We make assembly equipment for phone factories and sell it through dealers, who install it and adapt it to each customer's phone. We need a benchtop dual-station machine that drives the small screws in the edges of phone housings.

1. We expect to sell 300 a year. Each station starts, stops and is set on its own, so that one can be loaded while the other works.
2. The first phone measures 149 x 72 x 9.2 mm. A 24 mm square camera stands 1.5 mm proud of its back, and there are keys on both long edges.
3. Each edge takes two screws, 4.4 mm from the back: 55 mm either side of the middle on long edges, 9 mm on short ones. They are M1.4 x 3 with a 2.5 mm head and a No. 0 cross, and come loose in bulk.
4. Each station drives a screw every 5 s, fetching included.
5. Each screw meets its hole within 0.1 mm. Torque can be set up to 0.25 N m. A missing, raised or under-torqued screw is reported.
6. Operators load by hand from the front. The phone can't go in the wrong way round or drop out.
7. Dealers fit customers' own phone holders; allow 5 kg for one at each station.
8. It stands on a bench 1,200 mm wide and 1,200 mm deep. Parts above the bench may overhang its sides, up to 1,900 mm overall. Height is at most 800 mm and mass at most 125 kg.
9. Supply is 230 V single phase, 800 W at most, and air at 0.4 to 0.6 MPa through an 8 mm hose.
10. Electrics follow EN 60204-1. Each station has an emergency stop that halts both. No tool may drop onto a phone when power fails.
11. A dealer's technician reaches all electrics with hand tools, with the machine left on its bench.

## Design

**Four edges, one vertical bit**

The screws enter from four sides, so either the driver goes round the phone or the phone turns. With its bit and nozzle the driver is 230 mm long. Laid flat at both ends of a 149 mm phone it sweeps 149 + 2 x 230 = 609 mm, so two stations take 1,218 mm before any column or feeder, and its weight no longer presses the bit into the screw. So the driver stays vertical and the phone stands on edge in a nest that rolls about a horizontal axis.

The nest is 198 x 110 mm with 27 mm clipped corners. Its largest radius is then about 103 mm, against 113 mm with square corners. The axis lies 270 mm above the bench and the raised nozzle 384 mm, so the nest turns 11 mm below the nozzle. Square corners would leave less than 1 mm.

Loading into an upright pocket invites drops. An air cylinder therefore tilts the whole cradle back by 90 degrees between two hard stops, and the nest lies flat for the operator. The tilting group is about 3.5 kg, with its centre some 65 mm ahead of the pivot: 2.2 N m. At 0.4 MPa the 20 mm bore gives 126 N on a 25 mm crank, or 3.1 N m. Coming back up, the load is about 1.9 N m and the rod side gives 2.6 N m.

Three sprung plungers press the phone against two datum walls, and two swinging fingers with rubber tips hold it in. The camera has its own recess, so a phone turned end for end stands proud. One laid face down seats flat, with its camera 1.9 mm above the nest's rim. The fingers therefore swing in from opposite long edges, and one of them meets the camera whichever way the phone was turned over. From the same edge, both would miss it one way in two.

**Two stations on one beam**

A gantry moving over fixed nests would tie the stations together. I fix the gantry and give each station its own table, moving front to back, and its own head on the beam. The heads share one size 15 rail. At the inner ends of travel their covers are still 2 x 122 - 96 = 148 mm apart, and rubber buffers stand 2 mm beyond.

X travel is 302 mm, from inside the phone's inner screw to 3 mm past the feeder's pick-up point. The table moves 500 mm, from the operator to the bit.

I want 700 mm/s on both axes. A screw of 10 mm lead would have to turn at 4,200 rpm; a belt on a 20-tooth, 3 mm pitch pulley moves 60 mm a turn and needs 700. A 1.2 N m closed-loop stepper on the pulley's 9.55 mm radius pulls 125 N at peak, and I count on half. With a 5 kg holder I allow 14 kg for the moving table, so 63 N gives 4.5 m/s².

Z takes the same kind of belt drive: at 400 mm/s its motor turns at 400 rpm, where a 10 mm screw needs 2,400. With the motor lying back over the beam, the head ends at 727 mm. A power-off brake is to hold Z when the supply fails.

The screens can't go above the heads: a 202 mm box on top of 727 mm breaks the height limit. They stand beside the machine on friction-clamped arms.

**Driving without sticking**

The screw must pull the driver down with it. On two plain posts 20 mm apart, 0.25 N m puts 12.5 N on each. At a friction of 0.2 that costs 5 N of the 18 N or so that I want on the bit. So driver, shelf and bit float together over 5 mm on a ball rail, pressed by their own weight and a spring. That covers the 3 mm of thread. The nozzle holds the screw by vacuum and floats 6 mm on a second ball rail, so it backs off once it lands on the phone.

The bought servo driver is rated 0.32 N m and sets torque by current. A vacuum switch confirms each pick. A displacement probe on the head plate is drawn out by a striker on the driver's seat after 36 mm of Z, so it reads how deep the bit stands without touching the phone.

**What 300 a year asks of the pieces**

The long sections (fascia, side rails, columns, beam, Y beds and their covers) are extruded in 6063, sawn and drilled or milled. An extrusion isn't straight enough for a rail, so beam and Y beds carry 0.5 mm of stock where a seat and shoulder are milled. Two dowels set each end of the beam: the upper in a reamed hole, the lower, 84 mm away, in a slot that only clocks it.

Saddles, slides, cradles and nests are milled from 6061 plate; that suits these quantities and lets a dealer order a new nest from a drawing. Deck planks and tables are laser-cut 10 mm plate. Head covers, motor hoods and screen boxes are 1.2 mm DC01, bent and powder coated. The nozzle is hardened 420 stainless, because screws rub in its mouth.

With both heads (about 5.7 kg each) at mid-span and a second moment near 2.1 x 10⁶ mm⁴, the beam sags 112 x 980³ / (48 x 70,000 x 2.1 x 10⁶) = 0.015 mm.

**Cables, assembly, service**

The supplies, drives, controllers and valves sit on one bare aluminium drawer in the base, which also earths their cases. Four screws free it, and slack in the looms lets it slide out at the rear still wired. The heads' leads climb inside the columns. Each head and each table has its own cable chain, with six cables and air tubes in it.

Assembly runs base, Y slides, gantry, floor, fixtures and feeders, heads, screens, chains, and the drawer last. The nest comes off with four screws.

**Against the list**

The changes named here aren't in the model below yet. All hold up its release, the guards and rod locks even a trial run.

- Independent stations: met; each has its own controller, screen, feeder, start and reset button. One station alone is stopped at its screen, since the stop buttons halt both.
- Phone and eight screws: met on reach. Reliefs in the nest's long walls reach 2.5 mm beyond the phone's edges and take the keys, modelled 1.8 mm proud. The rotary-disc feeder sorts loose screws from M1 to M2; how reliably it feeds the short M1.4 x 3 is to be tested. On the short edges the vacuum chamber stops only 0.5 mm above the nest's rim, and the pick-up point is 3 mm from the end of X travel.
- 5 s a screw: to be tested. X takes 2 x 276 / 700 = 0.8 s, Z 256 / 400 = 0.64 s and ten turns at 1,000 rpm 0.6 s, which leaves about 3 s for ramps, picking and settling.
- 0.1 mm: to be tested. On the short edges, 74.5 mm from the roll axis, a gearbox with 5 arcmin of backlash would alone be 0.11 mm out. The roll gearbox has 1 arcmin, at a higher price: 0.02 mm there and 0.01 mm on the long edges. The encoders sit on the motors and don't see belt stretch.
- Torque: 0.25 N m met by the rating; its accuracy on small screws is to be tested, as is fault reporting.
- Loading: met on paper. Plungers and fingers hold the phone, and one turned end for end stands proud. With one laid face down, a finger can't shut: its rubber tip swings 39 mm from its pin, and the camera's middle lies √(35² + 19²) = 40 mm from it. The tip hangs 1.85 mm below the camera's top; whether it can be forced over is to be tested.
- 5 kg holder: met by the drive for one on the table itself; stiffness on the table's single rail is to be tested. Missed on the tilting cradle, where it asks 5 x 9.81 x 0.14 = 6.9 N m of a cylinder that gives 3.1 N m. Its bore must double to 40 mm, for four times the 3.1 N m against 6.9 + 2.2 = 9.1 N m; room for it has to be worked out.
- Size: met without the guards, rod locks and larger cylinders. It is 1,701 mm over the screens, 727 mm high and 1,003 mm deep with a table fully back, or about 1,050 mm with the air hose. That leaves 150 mm of the bench's depth in front for the light curtains and buttons, less what the longer cylinders take behind; whether the curtains' distance fits has to be worked out.
- Mass: I estimate 100 kg, and a tally of the pieces gives 111 kg. Both are under 125 kg, but the higher leaves only 14 kg for the guards, rod locks and larger cylinders; to be weighed with them.
- Power: drives 10.8 A x 48 V = 518 W, plus at most 162 W for the rest, is 773 W at 88 % efficiency. To be measured.
- Air: the tilt works on paper down to 0.4 MPa; the vacuum that the ejectors reach there is to be tested.
- EN 60204-1: missed in part, the rest to be tested. Either stop opens two contactors in series, sets the Z brakes and vents the air. A cradle caught in mid-swing then sinks slowly to a stop, and can pinch a hand. Rather than trap pressure, its cylinder must get a spring-applied rod lock with a hand release; which lock fits the larger bore, and the length it takes, has to be worked out. The tables' Y axes and the heads' X axes have no brake and coast once the contactors open, at worst into their buffers; how far, and whether the drives must brake them first, has to be worked out too.
- Tool drop: not shown yet. About 2 kg hangs on each Z brake, or 2 x 9.81 x 0.00955 = 0.19 N m; the brake's holding torque must be specified above that. How far a tool sinks before its brake bites is to be tested.
- Access to electrics: missed in part. The drawer brings out what it carries, but the fascia's buttons and the Y motors come out only with the floor off, from below. The fascia must come off forwards and the Y motors upwards; how these pass the Y beds has to be worked out.

One weakness lies outside the list: the tables run open, with no guard or light curtain. That needs a risk assessment before sale. Each station must get fixed guards and a front light curtain that stops it alone, at a distance to be worked out from its stopping time. Its buttons must move out in front of the curtain, and it needs its own safety relay, contactors and dump valve, since the present ones halt both stations.

design.py (build123d, millimetres) builds the pieces and their assembly, and ends with product, the parts list, where each made piece names the folder of its shop programs. Its other words: bodies: what moves as one, the first standing still; joins: how the copies of a body hold; joints: a tree, each at 0 in the pose drawn; stops: copies that meet at the end of a range; loops: pins that close a linkage; couples: gears, screws, belts and cables; followers: pushed along until they touch; springs: their two ends; cables: drawn only; order: each copy with the way it comes from, and how far; show: about six seconds of the product at work; bends: pressed aside as the other moves; carries: the load of its use; yearly: how many are made in a year; spec: the ratings, loads, sizes and flows of such a product; drives: what moves each axis; tools: tool points with their payload. Part 1 of 5:

FILE: design.py
"""Benchtop dual-station screwdriving robot for phones: two X-Z heads on one gantry, two Y tables with tilting, rolling nests."""

import math
from contextlib import contextmanager

from build123d import *


SIDES = {-1: "left", 1: "right"}
RIGHT, LEFT, BACK, FRONT, UP, DOWN = (1, 0, 0), (-1, 0, 0), (0, 1, 0), (0, -1, 0), (0, 0, 1), (0, 0, -1)
PITCH = {3: 0.5, 4: 0.7, 5: 0.8, 6: 1, 8: 1.25, 12: 1.5}  # ISO metric coarse; M12 x 1.5 is the cable glands' (EN 60423)
CLEARANCE = {3: 3.4, 4: 4.5, 5: 5.5, 6: 6.6, 8: 9}
COVER_T, BEND_R = 1.2, 1.5  # sheet covers
EDGE_BREAK = 0.3  # on the cut edges of pieces that are too large to tumble
DIE_R = 0.5  # on the corners of extrusions that a hand meets

# Base
BASE_W, BASE_BACK, DECK_Z, DECK_T, DECK_FRONT = 1000, 900, 120, 10, 15
DECK_SEAM, DECK_EDGE, SEAM_GAP = 360, 480, 0.3
FOOT_D, FOOT_H, FOOT_Y, MIDDLE_FEET = 30, 25, (70, 830), [(0, 385), (0, 830)]
FLOOR_T, FLOOR_FRONT, LEDGE_T, LEDGE_X = 1.5, 5, 6, 464
FLOOR_Z = FOOT_H + FLOOR_T
BASE_LOW, DECK_LOW = FLOOR_Z - DECK_T, DECK_Z - DECK_T
BASE_MID, BASE_H = (BASE_LOW + DECK_Z) / 2, DECK_Z - BASE_LOW
SLOPE, NOSE_Y, NOSE_LOW, APRON_Y, FASCIA_T, END_CAP_T = 40, -52, 55, -40, 3, 3
FASCIA_END = BASE_W / 2 - END_CAP_T
FASCIA_PORTS = [(-44, 60), (11, 111)]
BUTTON_DOWN, STOP_X, BUTTON_X = 33, (-390, 454), (-331, -274, 340, 397)
APRON_Z, ROCKER_X, BUZZER_X, PORT_X, PORT_SCREWS = 34, -434, -293, (-145, 449), 25
ROCKER_DEPTH, ROCKER_TABS = 17, [(x, y) for x in (0, 10) for y in (-5.5, 5.5)]
DECK_SCREW_X, DECK_SCREW_Y, LEDGE_SCREW_Y = (40, 310, 420), 26, (250, 480, 750)
CROSS_Y, CROSS_W, CROSS_H, CROSS_SCREW_X, CROSS_SEAT = (80, 620, 850), 20, 30, (30, 150, 320, 400, LEDGE_X), 6
FLOOR_SCREW_X, FLOOR_SCREW_Y, FLOOR_SIDE_Y = (-250, 60, 250), 10.5, (330, 590, 880)
DRAWER_T, DRAWER_W, DRAWER_FRONT, DRAWER_SCREW_X = 2, 908, 225, (150, 420)
DRAWER_Z, REAR_Y = FLOOR_Z + DRAWER_T, BASE_BACK + DRAWER_T
FAN_X, FAN_PITCH, INLET_X, BREAKER_X, AIR_IN_X, VENT_L, VENT_W = 0, 50, -120, -180, 420, 50, 5

# Gantry
COLUMN_X, COLUMN_Y, COLUMN_W, COLUMN_D, COLUMN_WALL, COLUMN_TOP = 490, 665, 36, 75, 5, 581
COLUMN_BOLTS = [(y, BASE_MID + z) for y in (15, 60) for z in (-20, 20)]
HARNESS_D, LEAD_D, HARNESS_Z, SCREEN_LEAD_Z, FEEDER_LEAD_Z, HOME_LEAD_X = 24, 14, 455, 395, 135, 391
BEAM_Z, BEAM_H, WEB_Y, WEB_T, BEAM_LIP, BEAM_BACK, BEAM_WALL = 533, 94, 703, 6, -27, 37, 4
BEAM_PORTS, BEAM_DOWELS, SEAT_STOCK = [(-6, 39), (10, -37), (26, -37)], [(2, 42), (3.5, -42)], 0.5
DOWEL_FIT, DOWEL_SLOT_W, DOWEL_SLOT_L = 4.02, 4.05, 6  # for an ISO 2338 dowel of 4
BEAM_COVER_H, BEAM_COVER_D, BEAM_COVER_X, BEAM_COVER_Z = 71, 13, 517, (-18, 18)
POST_T, POST_SCREW_Z, X_BUFFER, BUFFER_H, PILLAR_L = 14, (0, 27), (-30, 8), 15, 50

# Motors: NEMA 23 face. Belts: HTD 3M, 15 wide, on 20 teeth, 60 mm a turn
MOTOR_S, MOTOR_L, MOTOR_HOLES, MOTOR_PILOT, MOTOR_FLANGE, SHAFT_D, SHAFT_L = 56.4, 56, 47.14, 38.1, 5, 8, 30
ENCODER_L, BRAKE_L, MOTOR_NM, PILOT_BORE, MOTOR_SOCKETS = 20, 32, 1.2, 38.2, (-8, 8)
BELT_PITCH, BELT_W, PULLEY_TEETH, BELT_LOW, CLAMP_TOP = 3, 15, 20, 1, 18
PITCH_R = BELT_PITCH * PULLEY_TEETH / (2 * math.pi)
BELT_BACK, BELT_LAND, BELT_TIP = 10.35, 9.17, 8.02  # radii on the pulley
PULLEY_LOW, PULLEY_HUB, PULLEY_FLANGE, PULLEY_FACE = -7.7, 7.5, 0.8, 15.8
CLAMP_L, CLAMP_T, CLAMP_H, CLAMP_SCREWS, JAW_R, JAW_TEETH, TOOTH_W = 26, 8, 17, (-7, 7), 4.6, 8, 2
KEEPER_R, KEEPER_T, BELT_PAD_L, BELT_PAD_T, BELT_SQUEEZE, CLAMP_KEY = 16.5, 7, 20, 2, 0.15, 10.5
TENSIONER_T, TENSIONER_END, TENSIONER_SCREWS, BELT_PLANE = 9, 38, (17, 26), 10
IDLER_HUB = (1, 12)

# Profile rails: width, height, hole pitch, screw, head seat; block height, gap, width, length, holes along and across, their depth
GUIDES = {"X": dict(w=15, h=15, pitch=60, m=4, seat=9.7, top=28, gap=4.3, bw=34, bl=56.6, along=26, across=26, deep=5, length=978),
          "Y": dict(w=15, h=10, pitch=40, m=3, seat=5.5, top=16, gap=4, bw=32, bl=42.1, along=20, across=25, deep=4, length=630),
          "Z": dict(w=12, h=8, pitch=25, m=3, seat=3.5, top=13, gap=3, bw=27, bl=34.7, along=15, across=20, deep=3.5, length=195)}
GUIDES |= {"Seat": {**GUIDES["Z"], "length": 90}, "Nozzle": {**GUIDES["Z"], "length": 45}}

# X axis, from the middle of the beam's web
HEAD_X, X_LIMITS = {-1: -228, 1: 213}, (122, 424)
X_RAIL_Z, X_BELT_Z, X_PULLEY, X_SPAN, X_BLOCKS, X_HOME = -18, 13, 459, 372, (-28.5, 28.5), 415
X_SADDLE_L, X_SADDLE_T, X_CHEEK_Z, X_CHEEK_T, X_CHEEK_SCREW = 96, 8, 40.5, 8, 32

# Head, from the lower edge of its plate's front face
HEAD_Y, HEAD_Z, HEAD_W, HEAD_H, HEAD_D, HEAD_PLATE_T = 642, 421, 96, 306, 62, 8
HEAD_CREASE, HEAD_LEAN, HEAD_SLOT_W, HEAD_SLOT_H, HOOD_D, HOOD_LOW = 273, 15, 60, 190, 128, 199
PLATE_HALF, HOOD_PASS_X = HEAD_W / 2 - COVER_T, -26
COVER_SCREW_Z, HOOD_SCREW_Z, HEAD_PORT, GROMMET_D = (30, 180), (235, 280), (-40, 256), 20
Z_TRAVEL, Z_RAIL_X, Z_RAIL_MID, Z_BLOCKS = 100, -12, 101, (131, 170)
Z_STOPS, Z_STOP_W, Z_STOP_H, Z_STOP_SCREWS, Z_BUFFER_Y = (34, 208), 14, 20, (5, 15), -21
Z_BELT_X, Z_PULLEY, Z_SPAN, Z_CLAMP = 16, 269, 231, 170
Z_SLIDE_W, Z_SLIDE_LOW, Z_SLIDE_TOP, Z_SLIDE_BACK, Z_SLIDE_FRONT = 54, 73, 191, -28, -36
SEAT_RAIL_MID, SEAT_BLOCKS, SEAT_T, SEAT_LOW, SEAT_NOTCH, SEAT_FLOAT = 118.5, (99, 135), 8, 47, 150, 5
SEAT_BACK = Z_SLIDE_FRONT - GUIDES["Seat"]["top"]
SEAT_MID, SEAT_FRONT = SEAT_BACK - SEAT_T / 2, SEAT_BACK - SEAT_T
HANGER_Z, HANGER_H, HANGER_D, HANGER_SCREWS, SEAT_SPRING_FREE = 176, 14, 23, (-12, 12), 38
BIT_Y, TIP_Z, SHELF_W, SHELF_Z, SHELF_T, SHELF_SCREWS = -93, -37, 56, 72, 10, (-20, 0, 20)
DRIVER_S, DRIVER_H, DRIVER_PILOT, DRIVER_CIRCLE = 58, 111, 30, 46  # 40 mm servo face
CHUCK_Z, CHUCK_L, CHUCK_SCREWS = 44, 26, (10.5, 22)
CHUCK_SEAT, BIT_FLAT, NOZZLE_RAIL_MID, NOZZLE_BLOCK = 18, 1.5, 37, 40
HOLDER_Z, HOLDER_T, HOLDER_BACK, HOLDER_TOP, GUIDE_X, GUIDE_Y, FLOAT = 2, 12, -29, 60, (-8, 8), -66, 6
NOZZLE_L, CHAMBER_AF, CHAMBER_H, CHAMBER_L, CHAMBER_PORT, CAP_BORE, CAP_THREAD = 25, 14, 14, 33, 9, 7.2, 5.6
NOZZLE_MOUTH, NOZZLE_RUN_OUT, CHAMBER_RELIEF, SEAL_D, SEAL_DEPTH = 3.2, 1.2, 1.6, 6.4, 2
SPRING_D, SPRING_WIRE, SPRING_FREE, SPRING_L = 8, 0.6, 72, SHELF_Z - HOLDER_Z - HOLDER_T
PROBE_X, PROBE_Y = -39, -42
PROBE_D, PROBE_TOP, PROBE_STROKE, STRIKER_Z, STRIKER_SCREWS = 9.5, 185, 75, 2, (52, 62)

# Y slide, from its centre line on the deck
SLIDE_X, SLIDE_W, SLIDE_H, SLIDE_FRONT, SLIDE_BACK, END_PLATE_T = 200, 112, 30, 26, 812, 8
TABLE_Y, Y_LIMITS = {-1: 403, 1: 313}, (105, 605)
BED_W, BED_T, RAIL_SEAT, BED_PORT, COVER_PORT = 98, 4, 6, (43, 7), (52, 26)
BED_SCREWS = [(x, y) for x in (-32, 14) for y in (38, 280, 510, 650, 730)]
Y_RAIL_X, Y_RAIL_MID, Y_BLOCKS, Y_HOME = -18, 413, (-28, 28), (32, 112)
Y_STOP_X, Y_STOPS, Y_STOP_SCREWS, Y_BUFFER_Z, RIDGE_Z = 42.7, {1: 96, -1: 730}, (-14, -23), 7, 12
Y_BELT_X, Y_PULLEY, Y_SPAN, Y_HOME_HOLE, WELL_Y, WELL_L = 14, 770, 669, 136, 82, 68
Y_SADDLE_L, Y_SADDLE_MID, Y_SADDLE_Z, Y_SADDLE_T, WING_Z = 100, 58, 22, 5, 17
Y_DOG_X, Y_DOG_L, Y_DOG_Z = 28, 20, 15
CHEEK_X, CHEEK_T, CHEEK_TOP, WING_SCREWS, TABLE_SCREWS = 59, 8, 32, (-25, 25), (-40, 10)

# Fixture, from the middle of the table's top front edge
TABLE_W, TABLE_D, TABLE_T, TABLE_CLIP = 190, 130, 10, 12
REST_X, REST_L, REST_Y, REST_D, REST_H, REST_SCREWS, REST_DOWEL = 31, 50, 10, 17, 15, (-16, 16), 38
TILT_Y, TILT_Z, CRANK, TILT_RANGE = 95, 48, 25, 90
CRADLE_X, CRADLE_T, BAR_Y, BAR_T, BAR_TOP, BAR_SCREW_Z = 48, 10, 20, 8, 36, 25
PIVOT_X, PIVOT_T, PIVOT_SCREWS, WASHER_GAP = 59.5, 10, (-9, 9), 0.5
TILT_STOP_Y, TILT_STOP_SCREWS, BUFFER_PROUD = 202, (-12, 12), 1
UPRIGHT_Y, UPRIGHT_T, UPRIGHT_W, UPRIGHT_LOW, UPRIGHT_TOP, UPRIGHT_SCREW_Z, TEACH_X = 55, 10, 120, 40, 160, (52, 82), -10
CYLINDER_X, CYLINDER_TAIL, CYLINDER_BODY, CYLINDER_D, CYLINDER_PORTS, FORK_SCREWS = 40.4, 322, 131, 27, (-8, -112), (-17, 17)
ROLL_Z, HUB_CIRCLE, HUB_L, GEAR_RATIO, GEAR_SHAFT, GEAR_FACE, GEAR_END, GEAR_SCREW, FLAG_R = 108, 28, 28, 10, 14, 32, 90, 79, 42
NEST_Y, NEST_W, NEST_H, NEST_T, NEST_CLIP = -35, 198, 110, 20, 27
PHONE_L, PHONE_W, PHONE_T, PHONE_CLIP, POCKET = 149, 72, 9.2, 9, 8.8
GUIDE_LONG, GUIDE_SHORT, POCKET_PLAY, LEAD_IN, PUSH_X, CAMERA, CAMERA_H = (-55, 55), (-9, 9), 0.3, 1, 50, (-52, 19), 1.5
POCKET_MID = NEST_T - POCKET / 2
PLUNGERS = [((-11, -PHONE_W / 2, POCKET_MID), BACK), ((11, -PHONE_W / 2, POCKET_MID), BACK), ((PHONE_L / 2, 23.5, POCKET_MID), LEFT)]  # where and which way they press
BUMPER_H, BUMPER_SQUEEZE = 2.2, 0.35
FINGER_X, FINGER_L, FINGER_W, FINGER_T, PAD_T, PAD_SCREWS, CLIP_Y, CLIP_SCREWS = 87, 44, 11, 4.5, 3, (-18, 18), 41.5, (-12, 12)
FINGER_SWING, FINGER_STOP_R = 90, 7

# Cable chains, 10 x 18 inside
LINK_PITCH, LINK_W, LINK_H, BRACKET_T = 20, 25, 15, 2
Y_CHAIN_X, Y_CHAIN_R, Y_CHAIN_FIXED, Y_CHAIN_END, Y_LINKS, Y_BRACKET_SCREWS = 339, 32, 790, 123, 38, (105, 121)
X_CHAIN_Y, X_CHAIN_R, X_CHAIN_FIXED, X_CHAIN_END, X_LINKS = {-1: 690, 1: 722}, 38, 404, 81, 30
X_BRACKET_Z = BEAM_Z + BEAM_H / 2 + 2 * X_CHAIN_R - HEAD_Z
X_BRACKET_SCREWS = [(-7, -16), (7, -16)]

# Feeders, screens, air
STAND_X, STAND_Y, STAND_T, STAND_POST_L, STAND_POSTS = 484, 556, 8, 130, [(x, y) for x in (-58, 58) for y in (-25, 25)]
STAND_SCREWS = [(x, y) for x in (-44, -26) for y in (-14, 14)]
FEEDER_L, FEEDER_D, FEEDER_H, FEEDER_STEP, FEEDER_NOSE, FEEDER_DISC, FEEDER_PICK, FENCE_SCREWS, FENCE_LOCK = 148, 74, 106, -29, 65, -56, 7, (-56, 0, 56), 14
SCREEN_X, SCREEN_Y, SCREEN_Z, BOX_W, BOX_H, BOX_D, SCREEN_UP = {-1: -735, 1: 712}, 647, 475, 240, 202, 38, 10
HINGE_X, HINGE_Y, ARM_Z, ARM_H, ARM_T, ARM_L, TIE_X = 536, 690, (445, 496), 20, 10, 250, 562
ARM_SCREWS, BOX_SCREW_Z, SCREEN_CLAMP_X, BACK_PLAY = (-40, 40), (-70, 0), (-60, 60), 0.2
EYE_R, FRICTION_T, DISC_H = 8, 1, 0.78
HINGE_LOW, HINGE_TOP = ARM_Z[0] + ARM_H + FRICTION_T, ARM_Z[1] - FRICTION_T
HINGE_SCREWS = [(y, z) for y in (-11, 11) for z in (HINGE_LOW + 6.5, HINGE_TOP - 6.5)]
SCREEN_BUFFER = (HINGE_Y + 35 - COLUMN_Y, ARM_Z[1] + ARM_H / 2)
REGULATOR_X, REGULATOR_Y, REGULATOR_Z, REGULATOR_SCREWS, AIR_BRACKET_Y = 552, 690, 208, (-12, 12), 728
AIR_OUT_X, AIR_PLUG = 46, (512, 330, 7)

# Electrics in the drawer: width, depth and height of each case, and its places; two lanes stay free for the Y motors
DRIVE_AXES, OUTER_X, EAR_W, EAR_T, TERMINAL_H = ("roll", "Y", "Z", "X"), 337, 13, 2, 16
UNITS = {"Motor supply": (124, 225, 41, [(-72, 683)]), "Logic supply": (97, 159, 30, [(-85, 480)]), "Feeder supply": (51, 78, 28, [(120, 846)]),
         "Safety relay": (100, 70, 23, [(80, 436)]), "Contactor": (58, 70, 42, [(80, 605), (80, 687)]), "Terminal strip": (90, 40, 35, [(80, 535), (80, 755)]),
         "Mains filter": (50, 50, 30, [(-280, 855)]), "Dump valve": (50, 40, 40, [(360, 850)]),
         "Stepper drive": (98, 75, 34, [(s * OUTER_X, 472 + 82 * k) for s in SIDES for k in range(4)]),
         "Spindle drive": (116, 90, 36, [(s * OUTER_X, 380) for s in SIDES]), "Motion controller": (110, 160, 26, [(s * 72, 312) for s in SIDES]),
         "Valve block": (70, 46, 32, [(s * 300, 787) for s in SIDES]), "Vacuum ejector": (50, 24, 30, [(s * 395, 776) for s in SIDES])}
BOARD_W, BOARD_D, BOARD_T, BOARD_Y, BOARD_HOLES, STANDOFF_H = 130, 90, 1.6, 280, [(x, y) for x in (-60, 60) for y in (-40, 40)], 10
BOARD_PLUGS = {"24 V in": (-46, 37), "controller": (4, 37), "valves": (57, 8), "vacuum switch": (-47, -37), "start": (-34, -37), "reset": (-23, -37), "buzzer": (57, -16),
               "Y home": (-10, -37), "X home": (4, -37), "reeds": (-57, 19), "Z home": (-57, 2), "probe": (-57, -15), "roll home": (18, -37), "feeder": (32, -37),
               "12 V in": (45, -37), "stop": (42, 37)}
FLOOR_EARTH, REAR_EARTH_X, TOOTHED_T, TAG_T = (-160, 130), (-65, 60), 0.5, 0.8
BONDS = {s: [(s * DECK_SCREW_X[0], DECK_SCREW_Y), (s * LEDGE_X, LEDGE_SCREW_Y[0])] for s in SIDES}  # earth tags under one screw of each deck plate

# ---------------------------------------------------------------- features

CUT = Mode.SUBTRACT
ON_FLOOR = (Align.CENTER, Align.CENTER, Align.MIN)
ACROSS = {"X": Plane.YZ, "Y": Plane.XZ, "Z": Plane.XY}
FEATURES = []  # holes, windows and turned profiles of the piece last built, for its programs


def toward(at, way, x_dir=None):
    """A place at `at` whose z points along `way`."""
    return Location(Plane(at, x_dir or (BACK if abs(way[0]) > 0.9 else RIGHT), way))


def grid(a, b):
    return [(u, v) for u in (-a / 2, a / 2) for v in (-b / 2, b / 2)]


def circle_of(d, start=0):
    return [(d / 2 * math.cos(math.radians(a + start)), d / 2 * math.sin(math.radians(a + start))) for a in range(0, 360, 90)]


def mirrored(half):
    """A whole outline from its right half."""
    return [*half, *[(-c[0], *c[1:]) for c in reversed(half)]]


def outline(corners):
    """A sketch through corners (u, v) or (u, v, radius)."""
    with BuildSketch() as sketch:
        if len(corners) == 4 and len(corners[0]) == 3:
            (u0, v0, radius), (u1, v1) = corners[0], corners[2][:2]
            w, h = abs(u1 - u0), abs(v1 - v0)
            if math.isclose(min(w, h), 2 * radius):  # fully rounded: a slot or a circle
                with Locations(((u0 + u1) / 2, (v0 + v1) / 2)):
                    Circle(radius) if math.isclose(w, h) else SlotOverall(max(w, h), 2 * radius, rotation=90 * (h > w))
                return sketch.sketch
        area = sum(a[0] * b[1] - a[1] * b[0] for a, b in zip(corners, [*corners[1:], corners[0]]))
        Polygon(*[c[:2] for c in (corners if area > 0 else corners[::-1])], align=None)
        for u, v, radius in [c for c in corners if len(c) == 3]:
            fillet(sketch.vertices().sort_by_distance((u, v, 0))[0], radius)
    return sketch.sketch


def prism(axis, low, high, corners, mode=Mode.ADD):
    """Extrudes an outline along an axis; its corners are (y, z), (x, z) or (x, y)."""
    way = Vector({"X": RIGHT, "Y": BACK, "Z": UP}[axis])
    extrude(Pos(way * low) * (ACROSS[axis] * outline(corners)), amount=high - low, dir=way, mode=mode)


def oblong(u, v, w, h, radius=0):
    return [(u + a * w / 2, v + b * h / 2, radius)[:3 if radius else 2] for a, b in ((-1, -1), (1, -1), (1, 1), (-1, 1))]


def clipped(w, h, clip, *radius):
    return mirrored([(w / 2 - clip, -h / 2, *radius), (w / 2, clip - h / 2, *radius), (w / 2, h / 2 - clip, *radius), (w / 2 - clip, h / 2, *radius)])


def folded(path, t, radius=BEND_R):
    """The section of a bent sheet whose outside follows `path`, turning left at each corner."""
    ways = [(Vector(*b) - Vector(*a)).normalized() for a, b in zip(path, path[1:])]
    normals = [Vector(-w.Y, w.X) for w in ways]
    inner = [tuple(Vector(*p) + (a + b) * (t / (1 + a.dot(b))))[:2] for p, a, b in zip(path, [normals[0], *normals], [*normals, normals[-1]])]
    return [path[0], *[(*p, radius + t) for p in path[1:-1]], path[-1], inner[-1], *[(*p, radius) for p in inner[-2:0:-1]], inner[0]]


def block(x0, x1, y0, y1, z0, z1, mode=Mode.ADD):
    with Locations(((x0 + x1) / 2, (y0 + y1) / 2, (z0 + z1) / 2)):
        Box(abs(x1 - x0), abs(y1 - y0), abs(z1 - z0), mode=mode)


def boss(d, length, points=((0, 0, 0),), way=UP, mode=Mode.ADD):
    with Locations(*[toward(p, way) for p in points]):
        Cylinder(d / 2, length, align=ON_FLOOR, mode=mode)


def hexagon(af, low, high, mode=Mode.ADD):
    prism("Z", low, high, [(af / math.sqrt(3) * math.sin(k * math.pi / 3), af / math.sqrt(3) * math.cos(k * math.pi / 3)) for k in range(6)], mode)


def turned(outside, inside=(), mode=Mode.ADD):
    """Revolves about z; both profiles are (diameter, z) with z rising."""
    FEATURES.append(dict(kind="turned", outside=outside, inside=inside))
    back = inside[::-1] or [(0, outside[-1][1]), (0, outside[0][1])]
    revolve(Plane.XZ * outline([(d / 2, z) for d, z in [*outside, *back]]), Axis.Z, mode=mode)


def drilled(d, points, way, depth, **more):
    """Through holes that enter at `points` and pass a wall `depth` thick."""
    FEATURES.extend(dict(kind="hole", d=d, at=p, way=way, depth=depth, **more) for p in points)
    boss(d, depth, points, way, CUT)


def reamed(d, points, way, depth, blind=False):
    drilled(d, points, way, depth, ream=True, blind=depth * blind)
    if blind:
        with Locations(*[toward(p, way) * Pos(0, 0, depth) for p in points]):
            Cone(d / 2 - 0.1, 0, 0.3 * (d - 0.2), align=ON_FLOOR, mode=CUT)


def cleared(m, points, way, depth):
    drilled(CLEARANCE[m], points, way, depth)


def sunk(d, mouth, points, way, depth):
    """Through holes that open at 90 degrees to `mouth`."""
    drilled(d, points, way, depth, sink=mouth)
    with Locations(*[toward(p, way) for p in points]):
        Cone(mouth / 2, 1, mouth / 2 - 1, align=ON_FLOOR, mode=CUT)


def countersunk(m, points, way, depth):
    sunk(CLEARANCE[m], 2.24 * m + 0.1, points, way, depth)  # ISO 10642


def counterbored(m, points, way, depth, seat):
    head = {3: 6.5, 4: 8}[m]
    drilled(CLEARANCE[m], points, way, depth, counterbore=(head, seat))
    boss(head, seat, points, way, CUT)


def tapped(m, points, way, depth, blind=False, spare=2.5):
    """Threads at the major diameter; a blind one is drilled `spare` pitches deeper."""
    core, deep = m - PITCH[m], depth + spare * PITCH[m]
    drilled(m, points, way, depth, tap=True, blind=deep if blind else 0)
    if blind:
        boss(core, deep, points, way, CUT)
        with Locations(*[toward(p, way) * Pos(0, 0, deep) for p in points]):
            Cone(core / 2, 0, 0.3 * core, align=ON_FLOOR, mode=CUT)


def window(axis, face, floor, corners, through=True):
    """A milled opening or notch that enters at `face` and ends at `floor`."""
    FEATURES.append(dict(kind="window", axis=axis, face=face, floor=floor, corners=corners, through=through))
    prism(axis, min(face, floor), max(face, floor), corners, CUT)


def bevelled(corners, top, size, pocket):
    """A lead-in of 45 degrees round the top of a pocket or of an outline."""
    FEATURES.append(dict(kind="bevel", corners=corners, top=top, size=size, pocket=pocket))
    prism("Z", top - size, top, corners, CUT)
    extrude(Pos(0, 0, top - size) * outline(corners), amount=size, taper=-45 if pocket else 45, mode=CUT if pocket else Mode.ADD)


def grooved(places, face, low, high, width):
    """V grooves of 60 degrees that run along z, in a face that looks to the back."""
    depth = width / 2 / math.tan(math.radians(30))
    FEATURES.append(dict(kind="grooves", roots=[((x, face - depth, low - 2), (x, face - depth, high + 2)) for x in places]))
    for x in places:
        prism("Z", low, high, [(x - width / 2, face), (x, face - depth), (x + width / 2, face)], CUT)


def deburred(sheet):
    """Breaks the cut edges round both sides of a bent sheet, from its largest faces on over the bends."""
    faces = sheet.faces().sort_by(SortBy.AREA)
    skin, rim = list(faces[-4:]), []
    for panel in skin:
        for edge in panel.outer_wire().edges():
            beyond = next(other for other in faces if other != panel and edge in other.edges())
            if beyond.normal_at(edge @ 0.5).dot(panel.normal_at(edge @ 0.5)) < 0.5:
                rim.append(edge)
            elif beyond not in skin:
                skin.append(beyond)
    chamfer(rim, EDGE_BREAK)


def sawn_ends(profile, axis):
    """Breaks the edges round both ends of an extrusion."""
    ends = profile.faces().filter_by(axis).sort_by(axis)
    chamfer([*ends[0].edges(), *ends[-1].edges()], EDGE_BREAK)


def rail_holes(axis):
    count = int((GUIDES[axis]["length"] - 12) // GUIDES[axis]["pitch"]) + 1
    return [(k - (count - 1) / 2) * GUIDES[axis]["pitch"] for k in range(count)]


def block_holes(axis, middles):
    """(along, across) of the screws in an axis's blocks."""
    return [(middle + a, b) for middle in middles for a, b in grid(GUIDES[axis]["along"], GUIDES[axis]["across"])]


MOTOR_SCREWS = grid(MOTOR_HOLES, MOTOR_HOLES)
SLOPE_IN = (0, math.sin(math.radians(SLOPE)), -math.cos(math.radians(SLOPE)))


def on_slope(x):
    return (x, BUTTON_DOWN * SLOPE_IN[2], DECK_Z - BUTTON_DOWN * SLOPE_IN[1])


# ---------------------------------------------------------------- base

NOSE_TOP = DECK_Z + NOSE_Y * math.tan(math.radians(SLOPE))
FASCIA_FACE = [(DECK_FRONT, DECK_Z), (0, DECK_Z, 6), (NOSE_Y, NOSE_TOP, 10), (NOSE_Y, NOSE_LOW, 7), (APRON_Y, NOSE_LOW, 2), (APRON_Y, BASE_LOW, 2)]
FASCIA_SECTION = [*FASCIA_FACE, (FLOOR_FRONT, BASE_LOW, 1), (FLOOR_FRONT, FLOOR_Z), (DECK_FRONT, FLOOR_Z), (DECK_FRONT, FLOOR_Z + LEDGE_T),
                  (FLOOR_FRONT - FASCIA_T, FLOOR_Z + LEDGE_T, 1), (FLOOR_FRONT - FASCIA_T, BASE_LOW + FASCIA_T, 1),  # 16 behind the rocker's tabs
                  (APRON_Y + FASCIA_T, BASE_LOW + FASCIA_T, 0.5), (APRON_Y + FASCIA_T, 64.5, 2), (NOSE_Y + FASCIA_T, 64.5, 1),
                  (NOSE_Y + FASCIA_T, NOSE_TOP - 1.4, 7), (1.09, DECK_Z - FASCIA_T, 3), (7, DECK_Z - FASCIA_T, 1), (7, DECK_LOW - LEDGE_T, 2),
                  (35, DECK_LOW - LEDGE_T), (35, DECK_LOW), (DECK_FRONT, DECK_LOW)]


def make_fascia():
    with BuildPart() as fascia:
        prism("X", -FASCIA_END, FASCIA_END, FASCIA_SECTION)
        window("Y", APRON_Y, APRON_Y + FASCIA_T, oblong(ROCKER_X, APRON_Z, 28, 22, 2.1))  # 31 x 25 snap-in rocker
        for x in PORT_X:  # DE-9 cut-out
            window("Y", APRON_Y, APRON_Y + FASCIA_T, oblong(x, APRON_Z, 19, 11, 2.1))
            cleared(3, [(x + s * PORT_SCREWS / 2, APRON_Y, APRON_Z) for s in SIDES], BACK, FASCIA_T)
        drilled(16.2, [(BUZZER_X, APRON_Y, APRON_Z)], BACK, FASCIA_T)
        drilled(16.2, [on_slope(x) for x in STOP_X], SLOPE_IN, FASCIA_T + 0.1)
        drilled(19.2, [on_slope(x) for x in BUTTON_X], SLOPE_IN, FASCIA_T + 0.1)
        for s in SIDES:
            window("Z", DECK_LOW, DECK_LOW - LEDGE_T, oblong(s * 480, DECK_FRONT + 15, 60, 30, 4.5))  # room for the side rail
            tapped(3, [(s * FASCIA_END, y, z) for y, z in FASCIA_PORTS], (-s, 0, 0), 9, blind=True)
            cleared(4, [(s * x, DECK_SCREW_Y, DECK_LOW) for x in DECK_SCREW_X], DOWN, LEDGE_T)
        tapped(4, [(x, FLOOR_SCREW_Y, FLOOR_Z) for x in FLOOR_SCREW_X], UP, LEDGE_T)
    return fascia.part


def end_cap(s):
    with BuildPart() as cap:
        prism("X", 0, END_CAP_T, [*FASCIA_FACE, (DECK_FRONT, BASE_LOW)])
        if s < 0:
            mirror(about=Plane.YZ, mode=Mode.REPLACE)
        countersunk(3, [(s * END_CAP_T, y, z) for y, z in FASCIA_PORTS], (-s, 0, 0), END_CAP_T)
    return cap.part


def make_left_end_cap():
    return end_cap(-1)


def make_right_end_cap():
    return end_cap(1)


RAIL_HALF = [(0, 5), (10, 5, DIE_R), (10, 0, DIE_R), (2, 0, DIE_R), (2, 1), (0, 1), (0, 0, DIE_R), (-10, 0, DIE_R), (-10, 5, DIE_R), (-6, 5),
             (-6, DECK_T), (-35, DECK_T), (-35, DECK_T + LEDGE_T), (-6, DECK_T + LEDGE_T)]
SIDE_RAIL_SECTION = [*[(x, BASE_H / 2 - z, *r) for x, z, *r in RAIL_HALF], *[(x, z - BASE_H / 2, *r) for x, z, *r in reversed(RAIL_HALF)]]


def make_side_rail():
    """Alike above and below, so that it is turned over for the other side."""
    x = LEDGE_X - COLUMN_X
    with BuildPart() as rail:
        prism("Y", DECK_FRONT, BASE_BACK, SIDE_RAIL_SECTION)
        sawn_ends(rail, Axis.Y)
        for s in SIDES:
            window("X", 10, 0, oblong(COLUMN_Y + COLUMN_D / 2, s * (BASE_H / 2 - 2), COLUMN_D + 0.2, 20, 5.5), through=False)  # locates the column
            z, way = s * (BASE_H / 2 - DECK_T), (0, 0, -s)
            cleared(4, [(x, y, z) for y in LEDGE_SCREW_Y + CROSS_Y], way, LEDGE_T)
            tapped(4, [(x, y, z) for y in FLOOR_SIDE_Y], way, LEDGE_T)
            tapped(8, [(x, y, z) for y in FOOT_Y], way, LEDGE_T)
        cleared(8, [(0, COLUMN_Y + y, z - BASE_MID) for y, z in COLUMN_BOLTS], LEFT, 6)
        drilled(HARNESS_D, [(0, COLUMN_Y + COLUMN_D / 2, 0)], LEFT, 6)
    return rail.part


def make_cross_member():
    """Carries the deck plates from side rail to side rail: one under the working place, one at the rear, and one that seats the Y tensioners"""
    top, end = CROSS_H / 2, DECK_EDGE
    with BuildPart() as member:
        prism("X", -end, end, oblong(0, 0, CROSS_W, CROSS_H))
        for s in SIDES:
            window("Z", top, top - LEDGE_T, oblong(s * (end - 8), 0, 36, CROSS_W + 20, 7), through=False)  # passes under the side rail's ledge
            counterbored(4, [(s * x, 0, -top) for x in CROSS_SCREW_X], UP, CROSS_H, CROSS_SEAT)
            tapped(4, [(s * SLIDE_X + Y_BELT_X, Y_PULLEY - Y_SPAN - u - CROSS_Y[0], top) for u in TENSIONER_SCREWS], DOWN, 10, blind=True)
    return member.part


def deck_threads(s, below, rear):
    tapped(4, [(s * x, y, -DECK_T) for x, y in below], UP, 7.1, blind=True, spare=1.6)
    tapped(4, [(s * rear, BASE_BACK, -DECK_T / 2)], FRONT, 8, blind=True)


def inner_deck(s):
    belt = s * SLIDE_X + Y_BELT_X
    with BuildPart() as deck:
        block(s * SEAM_GAP, s * (DECK_SEAM - SEAM_GAP), DECK_FRONT + SEAM_GAP, BASE_BACK, -DECK_T, 0)
        boss(PILOT_BORE + 0.2, DECK_T, [(belt, Y_PULLEY, 0)], DOWN, CUT)
        prism("Z", -DECK_T, 0, oblong(belt, WELL_Y, 26, WELL_L, 5), CUT)  # the tensioner lies in this well, and is set from above
        boss(12, DECK_T, [(s * SLIDE_X + Y_HOME[0], Y_HOME_HOLE, 0)], DOWN, CUT)
        prism("Z", -DECK_T, 0, oblong(s * (Y_CHAIN_X - 2), Y_CHAIN_FIXED + 26, 26, 36, 5), CUT)  # for the table's leads
        tapped(4, [(belt + x, Y_PULLEY + y, 0) for x, y in MOTOR_SCREWS], DOWN, DECK_T)
        tapped(4, [(s * SLIDE_X + x, y, 0) for x, y in BED_SCREWS], DOWN, DECK_T)
        tapped(3, [(s * Y_CHAIN_X + x, Y_CHAIN_FIXED - LINK_PITCH / 2, 0) for x in (-4.5, 4.5)], DOWN, DECK_T)
        deck_threads(s, [(x, DECK_SCREW_Y) for x in DECK_SCREW_X[:2]] + [(x, y) for x in CROSS_SCREW_X[:3] for y in CROSS_Y], DRAWER_SCREW_X[0])
    return deck.part


def outer_deck(s):
    with BuildPart() as deck:
        block(s * (DECK_SEAM + SEAM_GAP), s * (DECK_EDGE - SEAM_GAP), DECK_FRONT + SEAM_GAP, BASE_BACK, -DECK_T, 0)
        deck_threads(s, [(DECK_SCREW_X[2], DECK_SCREW_Y)] + [(LEDGE_X, y) for y in LEDGE_SCREW_Y] + [(x, y) for x in CROSS_SCREW_X[3:] for y in CROSS_Y], DRAWER_SCREW_X[1])
        tapped(5, [(s * (STAND_X + x), STAND_Y + y, 0) for x, y in STAND_SCREWS], DOWN, DECK_T)
    return deck.part


def make_left_inner_deck():
    return inner_deck(-1)


def make_right_inner_deck():
    return inner_deck(1)


def make_left_outer_deck():
    return outer_deck(-1)


def make_right_outer_deck():
    return outer_deck(1)


def unit_holes(name):
    """In a case's two flanges; the safety relay's are in the bracket of its rail."""
    w, d = UNITS[name][:2]
    return [(s * 16, d / 2 + 18) if name == "Safety relay" else (s * (w / 2 + 7), s * (d / 2 - 8)) for s in SIDES]


FLOOR_SCREWS = [(x, FLOOR_SCREW_Y) for x in FLOOR_SCREW_X] + [(s * LEDGE_X, y) for s in SIDES for y in FLOOR_SIDE_Y]
UNIT_STUDS = [(x + u, y + v) for name in UNITS for x, y in UNITS[name][3] for u, v in unit_holes(name)]
STANDOFFS = [(s * OUTER_X + x, BOARD_Y + y) for s in SIDES for x, y in BOARD_HOLES]
DRAWER_SCREWS = [(s * x, REAR_Y, DECK_Z - DECK_T / 2) for s in SIDES for x in DRAWER_SCREW_X]


def make_floor():  # the drawer slides on it; its rear edge is turned down
    with BuildPart() as floor:
        prism("X", 0.5 - DECK_EDGE, DECK_EDGE - 0.5, folded([(BASE_BACK, -12), (BASE_BACK, FLOOR_T), (FLOOR_FRONT + 0.5, FLOOR_T)], FLOOR_T))
        cleared(4, [(x, y, 0) for x, y in [*FLOOR_SCREWS, FLOOR_EARTH]], UP, FLOOR_T)
        drilled(6, [(x, y, 0) for x, y in MIDDLE_FEET], UP, FLOOR_T)
        for s in SIDES:  # notched, so that it comes off past the corner feet
            for y in FOOT_Y:
                prism("Z", 0, FLOOR_T, oblong(s * (LEDGE_X + 20), y, FOOT_D + 44, FOOT_D + 4, FOOT_D / 2 + 2), CUT)
    return floor.part


def make_drawer():
    """Carries all electrics and valves between the side rails' ledges. Its wall is the base's back; with four screws out it pulls out, still wired"""
    low = FLOOR_Z + LEDGE_T
    with BuildPart() as drawer:
        prism("X", -DRAWER_W / 2, DRAWER_W / 2, folded([(DRAWER_FRONT, FLOOR_Z), (REAR_Y, FLOOR_Z), (REAR_Y, DECK_Z)], DRAWER_T, 2))
        prism("Y", BASE_BACK, REAR_Y, oblong(0, (low + DECK_Z) / 2, 2 * COLUMN_X, DECK_Z - low, 2))  # its ends close the side rails
        drilled(4, [(x, y, FLOOR_Z) for x, y in UNIT_STUDS], UP, DRAWER_T)
        drilled(4.2, [(x, y, FLOOR_Z) for x, y in STANDOFFS], UP, DRAWER_T)
        cleared(4, DRAWER_SCREWS + [(FAN_X + x, REAR_Y, BASE_MID + z) for x, z in grid(FAN_PITCH, FAN_PITCH)] + [(x, REAR_Y, BASE_MID) for x in REAR_EARTH_X], FRONT, DRAWER_T)
        prism("Y", BASE_BACK, REAR_Y, oblong(INLET_X, BASE_MID, 27.6, 31.6, 2), CUT)  # IEC 60320 C14 inlet with fuse
        cleared(3, [(INLET_X + s * 18, REAR_Y, BASE_MID) for s in SIDES], FRONT, DRAWER_T)
        drilled(12.2, [(x, REAR_Y, BASE_MID) for x in (AIR_IN_X, BREAKER_X)], FRONT, DRAWER_T)
        with BuildSketch(Plane.XZ.offset(-REAR_Y)):
            with Locations((FAN_X, BASE_MID), (-OUTER_X, BASE_MID), (OUTER_X, BASE_MID)), GridLocations(8, 1, 5, 1):
                SlotOverall(VENT_L, VENT_W, rotation=90)
        extrude(amount=DRAWER_T, mode=CUT)
        wall = drawer.faces().sort_by(Axis.Y)[-1]
        rim = wall.outer_wire().edges().filter_by_position(Axis.Z, low, DECK_Z)
        vents = [edge for wire in wall.inner_wires() if math.isclose(wire.bounding_box().size.Z, VENT_L, abs_tol=0.1) for edge in wire.edges()]
        chamfer([*rim, *vents], EDGE_BREAK)  # where a hand meets the wall
    return drawer.part


# ---------------------------------------------------------------- gantry

COLUMN_GROOVES = [(x, y + v, *r) for y in (24, 48) for x, v, *r in ((0, 0, DIE_R), (1.5, 0), (1.5, 3), (0, 3, DIE_R))]
COLUMN_SECTION = [(0, 0, 2), (COLUMN_W, 0, 2), (COLUMN_W, COLUMN_D, 2), (0, COLUMN_D, 2), *reversed(COLUMN_GROOVES)]
COLUMN_VOID = oblong(COLUMN_W / 2, COLUMN_D / 2, COLUMN_W - 2 * COLUMN_WALL, COLUMN_D - 2 * COLUMN_WALL, 1)


def column(s):
    inward, outward, outer = (-s, 0, 0), (s, 0, 0), s * COLUMN_W
    ports = [(WEB_Y - COLUMN_Y + y, BEAM_Z + z) for y, z in BEAM_PORTS]
    upper, lower = [(WEB_Y - COLUMN_Y + y, BEAM_Z + z) for y, z in BEAM_DOWELS]
    with BuildPart() as post:
        prism("Z", BASE_LOW, COLUMN_TOP, COLUMN_SECTION)
        prism("Z", BASE_LOW, COLUMN_TOP, COLUMN_VOID, CUT)
        sawn_ends(post, Axis.Z)
        if s < 0:
            mirror(about=Plane.YZ, mode=Mode.REPLACE)
        for m, key, places in ((8, 14, COLUMN_BOLTS), (6, 11, ports)):  # the bolts go in through the outer wall
            cleared(m, [(0, y, z) for y, z in places], outward, COLUMN_WALL)
            sunk(key, key + 2 * EDGE_BREAK, [(outer, y, z) for y, z in places], inward, COLUMN_WALL + 1)
        reamed(DOWEL_FIT, [(0, *upper)], outward, COLUMN_WALL)
        window("X", 0, s * COLUMN_WALL, oblong(*lower, DOWEL_SLOT_W, DOWEL_SLOT_L, DOWEL_SLOT_W / 2))  # the upper dowel locates the beam; the lower one, in this slot, only clocks it
        drilled(HARNESS_D, [(0, COLUMN_D / 2, BASE_MID)], outward, COLUMN_WALL)
        drilled(HARNESS_D, [(outer / 2, COLUMN_D, HARNESS_Z)], FRONT, COLUMN_WALL)
        tapped(12, [(outer / 2, COLUMN_D, z) for z in (SCREEN_LEAD_Z, FEEDER_LEAD_Z)], FRONT, COLUMN_WALL)
        tapped(4, [(s * (BEAM_COVER_X - COLUMN_X), 0, BEAM_Z + z) for z in BEAM_COVER_Z], BACK, COLUMN_WALL)
        tapped(4, [(0, WEB_Y - COLUMN_Y + X_BUFFER[0], BEAM_Z + X_BUFFER[1])], outward, COLUMN_WALL)
        tapped(4, [(outer, HINGE_Y + y - COLUMN_Y, z) for y, z in HINGE_SCREWS] + [(outer, *SCREEN_BUFFER)], inward, COLUMN_WALL)
        if s > 0:
            tapped(4, [(outer, AIR_BRACKET_Y - COLUMN_Y, REGULATOR_Z + z) for z in REGULATOR_SCREWS], inward, COLUMN_WALL)
    return post.part


def make_left_column():
    return column(-1)


def make_right_column():
    return column(1)


def make_column_cap():  # bedded in silicone, with play for the raw bore
    with BuildPart() as cap:
        prism("Z", -3, 0, oblong(0, 0, COLUMN_W - 2 * COLUMN_WALL - 0.6, COLUMN_D - 2 * COLUMN_WALL - 0.6, 1.5))
        prism("Z", 0, 1.5, oblong(0, 0, COLUMN_W, COLUMN_D, 2))
    return cap.part


X_RAIL_EDGE = X_RAIL_Z - GUIDES["X"]["w"] / 2
BEAM_SEAT = [(0, -6), (0.5, -6), (0.5, -9.5), (-SEAT_STOCK, -9.5), (-SEAT_STOCK, X_RAIL_EDGE + SEAT_STOCK), (-3, X_RAIL_EDGE + SEAT_STOCK), (-3, -29), (0, -29)]  # as extruded
BEAM_SECTION = [(BEAM_LIP, -BEAM_H / 2, 1), (BEAM_BACK, -BEAM_H / 2, 2), (BEAM_BACK, BEAM_H / 2, 2), (BEAM_LIP, BEAM_H / 2, 1), (BEAM_LIP, BEAM_H / 2 - 5),
                (-11, BEAM_H / 2 - 5), (-11, 33.5, 2), (0, 33.5, 1), *BEAM_SEAT, (0, 5 - BEAM_H / 2, 1), (BEAM_LIP, 5 - BEAM_H / 2)]
BEAM_VOID = [(WEB_T, -31.5, 1), (15, -31.5, 2), (15, BEAM_WALL - BEAM_H / 2, 1), (21, BEAM_WALL - BEAM_H / 2, 1), (21, -31.5, 2), (BEAM_BACK - BEAM_WALL, -31.5, 1),
             (BEAM_BACK - BEAM_WALL, BEAM_H / 2 - BEAM_WALL, 0.5), (WEB_T, BEAM_H / 2 - BEAM_WALL, 0.5)]


def make_beam():
    with BuildPart() as beam:
        prism("X", -COLUMN_X, COLUMN_X, BEAM_SECTION)
        prism("X", -COLUMN_X, COLUMN_X, BEAM_VOID, CUT)
        window("Y", -3, 0, oblong(0, X_RAIL_EDGE + 9, 2 * COLUMN_X + 20, 18, 7), through=False)  # the rail's seat and shoulder, milled in one pass
        drilled(6, [(x, -BELT_PLANE - CLAMP_KEY, BEAM_H / 2) for x in HEAD_X.values()], DOWN, 5)  # for the key of each belt clamp
        tapped(4, [(x, 0, X_RAIL_Z) for x in rail_holes("X")] + [(0, 0, z) for z in POST_SCREW_Z], BACK, WEB_T)
        for s in SIDES:
            window("Y", BEAM_BACK, BEAM_BACK - BEAM_WALL, oblong(s * (X_PULLEY + 5), X_BELT_Z, 68, 58, 4.5))  # the motor passes the rear wall
            window("Y", 0, WEB_T, oblong(s * X_PULLEY, X_BELT_Z, PILOT_BORE, PILOT_BORE, PILOT_BORE / 2))
            tapped(4, [(s * X_PULLEY + x, WEB_T, X_BELT_Z + z) for x, z in MOTOR_SCREWS if z < 0], FRONT, WEB_T)
            tapped(4, [(s * X_PULLEY + x, WEB_T, X_BELT_Z + z) for x, z in MOTOR_SCREWS if z > 0], FRONT, 6.2, blind=True)
            tapped(4, [(s * (X_PULLEY - X_SPAN - u), 0, X_BELT_Z) for u in TENSIONER_SCREWS], BACK, WEB_T)
            tapped(3, [(s * X_HOME, 0, X_BELT_Z + JAW_R)], BACK, WEB_T)
            drilled(LEAD_D, [(s * HOME_LEAD_X, 0, X_BELT_Z)], BACK, BEAM_BACK)  # the home sensor's lead
            tapped(3, [(s * (X_CHAIN_FIXED - LINK_PITCH / 2), X_CHAIN_Y[s] - WEB_Y + y, BEAM_H / 2) for y in (-4.5, 4.5)], DOWN, 14)
            tapped(6, [(s * COLUMN_X, y, z) for y, z in BEAM_PORTS], (-s, 0, 0), 17, blind=True)
            reamed(3.98, [(s * COLUMN_X, y, z) for y, z in BEAM_DOWELS], (-s, 0, 0), 13, blind=True)
    return beam.part


COVER_RIBS = [(y, z + v) for z in range(-12, 13, 4) for y, v in ((0, -0.8), (0.5, 0), (0, 0.8))]
COVER_HALF = [(0, BEAM_COVER_H / 2, 5), (BEAM_COVER_D, BEAM_COVER_H / 2, DIE_R), (BEAM_COVER_D, BEAM_COVER_H / 2 - 3, DIE_R), (3.5, BEAM_COVER_H / 2 - 3, 2),
              (3.5, 21.5, 1), (BEAM_COVER_D, 21.5), (BEAM_COVER_D, 14.5), (3.5, 14.5, 1)]
BEAM_COVER_SECTION = [*COVER_RIBS, *COVER_HALF, *[(c[0], -c[1], *c[2:]) for c in reversed(COVER_HALF)]]
BEAM_COVER_SCREWS = [(x, 0, z) for x in (-BEAM_COVER_X, 0, BEAM_COVER_X) for z in BEAM_COVER_Z]


def make_beam_cover():
    with BuildPart() as cover:
        prism("X", -COLUMN_X - COLUMN_W, COLUMN_X + COLUMN_W, BEAM_COVER_SECTION)
        sawn_ends(cover, Axis.X)
        cleared(4, BEAM_COVER_SCREWS, BACK, BEAM_COVER_D)
    return cover.part


def make_middle_post():  # bridges the rail, carries the cover and parts the two heads
    front = COLUMN_Y - WEB_Y
    with BuildPart() as post:
        prism("X", -POST_T / 2, POST_T / 2, [(0, -9), (0, 32), (front, 32), (front, -25), (-22, -25), (-22, -9)])
        counterbored(4, [(0, front, z) for z in POST_SCREW_Z], BACK, -front, 8)
        tapped(4, [(0, front, z) for z in BEAM_COVER_Z], BACK, 9, blind=True)
        tapped(4, [(POST_T / 2, *X_BUFFER)], LEFT, POST_T)
    return post.part

def make_x_saddle():
    """Its cheeks reach round the beam's cover to the head plate; y = 0 lies on the blocks."""
    reach, top = HEAD_Y + HEAD_PLATE_T - WEB_Y + GUIDES["X"]["top"], X_CHEEK_Z + X_CHEEK_T / 2
    with BuildPart() as saddle:
        block(-X_SADDLE_L / 2, X_SADDLE_L / 2, -X_SADDLE_T, 0, -top, top)
        for s in SIDES:
            block(-PLATE_HALF, PLATE_HALF, reach, -X_SADDLE_T, s * (top - X_CHEEK_T), s * top)
        countersunk(4, [(a, -X_SADDLE_T, X_RAIL_Z + b) for a, b in block_holes("X", X_BLOCKS)], BACK, X_SADDLE_T)
        countersunk(3, [(x, -X_SADDLE_T, X_BELT_Z + r) for x in CLAMP_SCREWS for r in (JAW_R, KEEPER_R)], BACK, X_SADDLE_T)
        tapped(4, [(x, reach, z) for x, z in grid(2 * X_CHEEK_SCREW, 2 * X_CHEEK_Z)], BACK, 10, blind=True)
        reamed(3.98, [(0, reach, s * X_CHEEK_Z) for s in SIDES], BACK, -reach)
    return saddle.part


# ---------------------------------------------------------------- belt drive, alike on X, Y and Z

def make_belt_jaw():
    """The belt's teeth wedge into its grooves; z = 0 lies on the saddle, y = 0 on the middle of the loop."""
    with BuildPart() as jaw:
        block(-CLAMP_L / 2, CLAMP_L / 2, BELT_LAND - CLAMP_T, BELT_LAND, -CLAMP_H, 0)
        grooved([(k - (JAW_TEETH - 1) / 2) * BELT_PITCH for k in range(JAW_TEETH)], BELT_LAND, -CLAMP_H, 0, TOOTH_W)
        tapped(3, [(x, JAW_R, 0) for x in CLAMP_SCREWS], DOWN, 9, blind=True)
    return jaw.part


def make_belt_keeper():
    """Its set screw presses the pad, which lies between its lips, on the belt's back."""
    face, back = KEEPER_R - KEEPER_T / 2, KEEPER_R + KEEPER_T / 2
    with BuildPart() as keeper:
        prism("Z", -CLAMP_H, 0, mirrored([(BELT_PAD_L / 2 + 0.2, face), (BELT_PAD_L / 2 + 0.2, face - 2), (CLAMP_L / 2, face - 2), (CLAMP_L / 2, back)]))
        tapped(3, [(x, KEEPER_R, 0) for x in CLAMP_SCREWS], DOWN, 9, blind=True)
        tapped(4, [(0, back, CLAMP_KEY - CLAMP_TOP)], FRONT, KEEPER_T)
    return keeper.part


def make_belt_pad():
    with BuildPart() as pad:
        prism("Y", 0, BELT_PAD_T, oblong(0, -CLAMP_H / 2, BELT_PAD_L, CLAMP_H, 1))
    return pad.part


def make_tensioner():
    """Slides on two screws; the jack screw in its end bears on the nearer one and draws the idler back."""
    with BuildPart() as slider:
        prism("Z", 0, TENSIONER_T, oblong((TENSIONER_END - 8) / 2, 0, TENSIONER_END + 8, 16, 2))
        prism("Z", 0, TENSIONER_T, oblong(sum(TENSIONER_SCREWS) / 2, 0, 19, 4.6, 2.3), CUT)
        tapped(5, [(0, 0, TENSIONER_T)], DOWN, TENSIONER_T)
        tapped(4, [(TENSIONER_END, 0, TENSIONER_T / 2)], LEFT, 9)
    return slider.part


# ---------------------------------------------------------------- head

SADDLE_SCREWS = [(x, 0, BEAM_Z - HEAD_Z + z) for x, z in grid(2 * X_CHEEK_SCREW, 2 * X_CHEEK_Z)]


def make_head_plate():
    with BuildPart() as plate:
        block(-PLATE_HALF, PLATE_HALF, 0, HEAD_PLATE_T, 0, HEAD_H - 4)
        boss(PILOT_BORE, HEAD_PLATE_T, [(Z_BELT_X, 0, Z_PULLEY)], BACK, CUT)
        tapped(4, [(Z_BELT_X + x, 0, Z_PULLEY + z) for x, z in MOTOR_SCREWS], BACK, HEAD_PLATE_T)
        tapped(4, [(Z_BELT_X, 0, Z_PULLEY - Z_SPAN - u) for u in TENSIONER_SCREWS], BACK, HEAD_PLATE_T)
        tapped(3, [(Z_RAIL_X, 0, Z_RAIL_MID + z) for z in rail_holes("Z")] + [(Z_BELT_X + JAW_R, 0, Z_CLAMP)], BACK, HEAD_PLATE_T)
        cleared(4, SADDLE_SCREWS + [(PROBE_X, 0, low + z) for low in Z_STOPS for z in Z_STOP_SCREWS], BACK, HEAD_PLATE_T)
        reamed(DOWEL_FIT, [(0, 0, BEAM_Z - HEAD_Z + s * X_CHEEK_Z) for s in SIDES], BACK, HEAD_PLATE_T)
        boss(20, HEAD_PLATE_T, [(HOOD_PASS_X, 0, HEAD_PORT[1])], BACK, CUT)  # for the motor's cables
        for s in SIDES:
            tapped(3, [(s * PLATE_HALF, HEAD_PLATE_T / 2, z) for z in COVER_SCREW_Z + HOOD_SCREW_Z], (-s, 0, 0), 8, blind=True)
    return plate.part


Z_CLAMP_HOLES = [(Z_BELT_X + r, Z_SLIDE_FRONT, Z_CLAMP + z) for z in CLAMP_SCREWS for r in (JAW_R, KEEPER_R)]


def make_z_slide():  # its ear carries the belt clamp, and its lug meets the buffers
    half, thick = Z_SLIDE_W / 2, Z_SLIDE_BACK - Z_SLIDE_FRONT
    ear, ear_low, flank = Z_BELT_X + KEEPER_R + 5.5, Z_CLAMP - CLAMP_L / 2, Z_RAIL_X + 15
    lug = [(PROBE_X - Z_STOP_W / 2, Z_SLIDE_TOP), (PROBE_X - Z_STOP_W / 2, Z_SLIDE_TOP - 20), (-half, Z_SLIDE_TOP - 20, 4.4)]
    with BuildPart() as slide:
        prism("Y", Z_SLIDE_FRONT, Z_SLIDE_BACK, [(-half, Z_SLIDE_LOW), (half, Z_SLIDE_LOW), (half, ear_low, 4.4), (ear, ear_low), (ear, Z_SLIDE_TOP), *lug])
        prism("Y", Z_SLIDE_BACK, -GUIDES["Z"]["top"], [(-half, Z_BLOCKS[0] - 16), (flank, Z_BLOCKS[0] - 16), (flank, Z_SLIDE_TOP), *lug])
        counterbored(3, [(Z_RAIL_X + b, Z_SLIDE_FRONT, a) for a, b in block_holes("Z", Z_BLOCKS)], BACK, -Z_SLIDE_FRONT - GUIDES["Z"]["top"], 6)
        countersunk(3, Z_CLAMP_HOLES, BACK, thick)
        tapped(3, [(0, Z_SLIDE_FRONT, SEAT_RAIL_MID + z) for z in rail_holes("Seat")], BACK, thick + 1, blind=True)
        tapped(4, [(x, Z_SLIDE_FRONT, HANGER_Z + HANGER_H / 2) for x in HANGER_SCREWS], BACK, thick + 1.5, blind=True)
    return slide.part


def make_driver_seat():  # floats on two blocks with the whole driver; its tongue carries the nozzle's block
    half, top, tongue = Z_SLIDE_W / 2, HANGER_Z - SEAT_FLOAT, NOZZLE_BLOCK - 14
    with BuildPart() as seat:
        prism("Y", SEAT_FRONT, SEAT_BACK, mirrored([(16, tongue, 2), (16, SEAT_LOW, 3.5), (half, SEAT_LOW), (half, top, 2), (8, top), (8, SEAT_NOTCH, 3.5)]))
        counterbored(3, [(b, SEAT_FRONT, a) for a, b in block_holes("Seat", (*SEAT_BLOCKS, NOZZLE_BLOCK))], BACK, SEAT_T, 3)
        countersunk(4, [(x, SEAT_BACK, SHELF_Z + SHELF_T / 2) for x in SHELF_SCREWS], FRONT, SEAT_T)
        tapped(4, [(0, SEAT_MID, SEAT_NOTCH)], DOWN, 10, blind=True)
        tapped(3, [(-half, SEAT_MID, z) for z in STRIKER_SCREWS], RIGHT, 8, blind=True)
    return seat.part


def make_seat_hanger():  # the seat hangs from it by a shoulder screw, and is sprung against it
    with BuildPart() as hanger:
        prism("Y", Z_SLIDE_FRONT - HANGER_D, Z_SLIDE_FRONT, oblong(0, HANGER_H / 2, 38, HANGER_H, 1))
        counterbored(4, [(x, Z_SLIDE_FRONT - HANGER_D, HANGER_H / 2) for x in HANGER_SCREWS], BACK, HANGER_D, 5)
        cleared(5, [(0, SEAT_MID, HANGER_H)], DOWN, HANGER_H)
    return hanger.part


def make_driver_shelf():
    back, half = SEAT_FRONT - BIT_Y, SHELF_W / 2
    with BuildPart() as shelf:
        prism("Z", 0, SHELF_T, mirrored([(half, -half, 3), (half, back)]))
        boss(DRIVER_PILOT + 0.1, SHELF_T, mode=CUT)
        cleared(4, [(x, y, SHELF_T) for x, y in circle_of(DRIVER_CIRCLE, 45)], DOWN, SHELF_T)
        tapped(5, [(x, GUIDE_Y - BIT_Y, SHELF_T) for x in GUIDE_X], DOWN, SHELF_T)
        tapped(4, [(x, back, SHELF_T / 2) for x in SHELF_SCREWS], FRONT, 14, blind=True)
    return shelf.part


def make_chuck():
    with BuildPart() as chuck:  # the 4 mm bit below and the driver's 8 mm shaft above, each clamped on its flat
        turned([(9, 0), (10, 0.5), (10, 5), (15, 5), (16, 5.5), (16, 16), (19, 16), (20, 16.5), (20, CHUCK_L - 0.5), (19, CHUCK_L)],
               [(4, 0), (4, CHUCK_SEAT), (SHAFT_D, CHUCK_SEAT), (SHAFT_D, CHUCK_L - 0.4), (SHAFT_D + 0.8, CHUCK_L)])
        tapped(3, [(0, 8, CHUCK_SCREWS[0])], FRONT, 7)
        tapped(4, [(0, 10, CHUCK_SCREWS[1])], FRONT, 7)
    return chuck.part
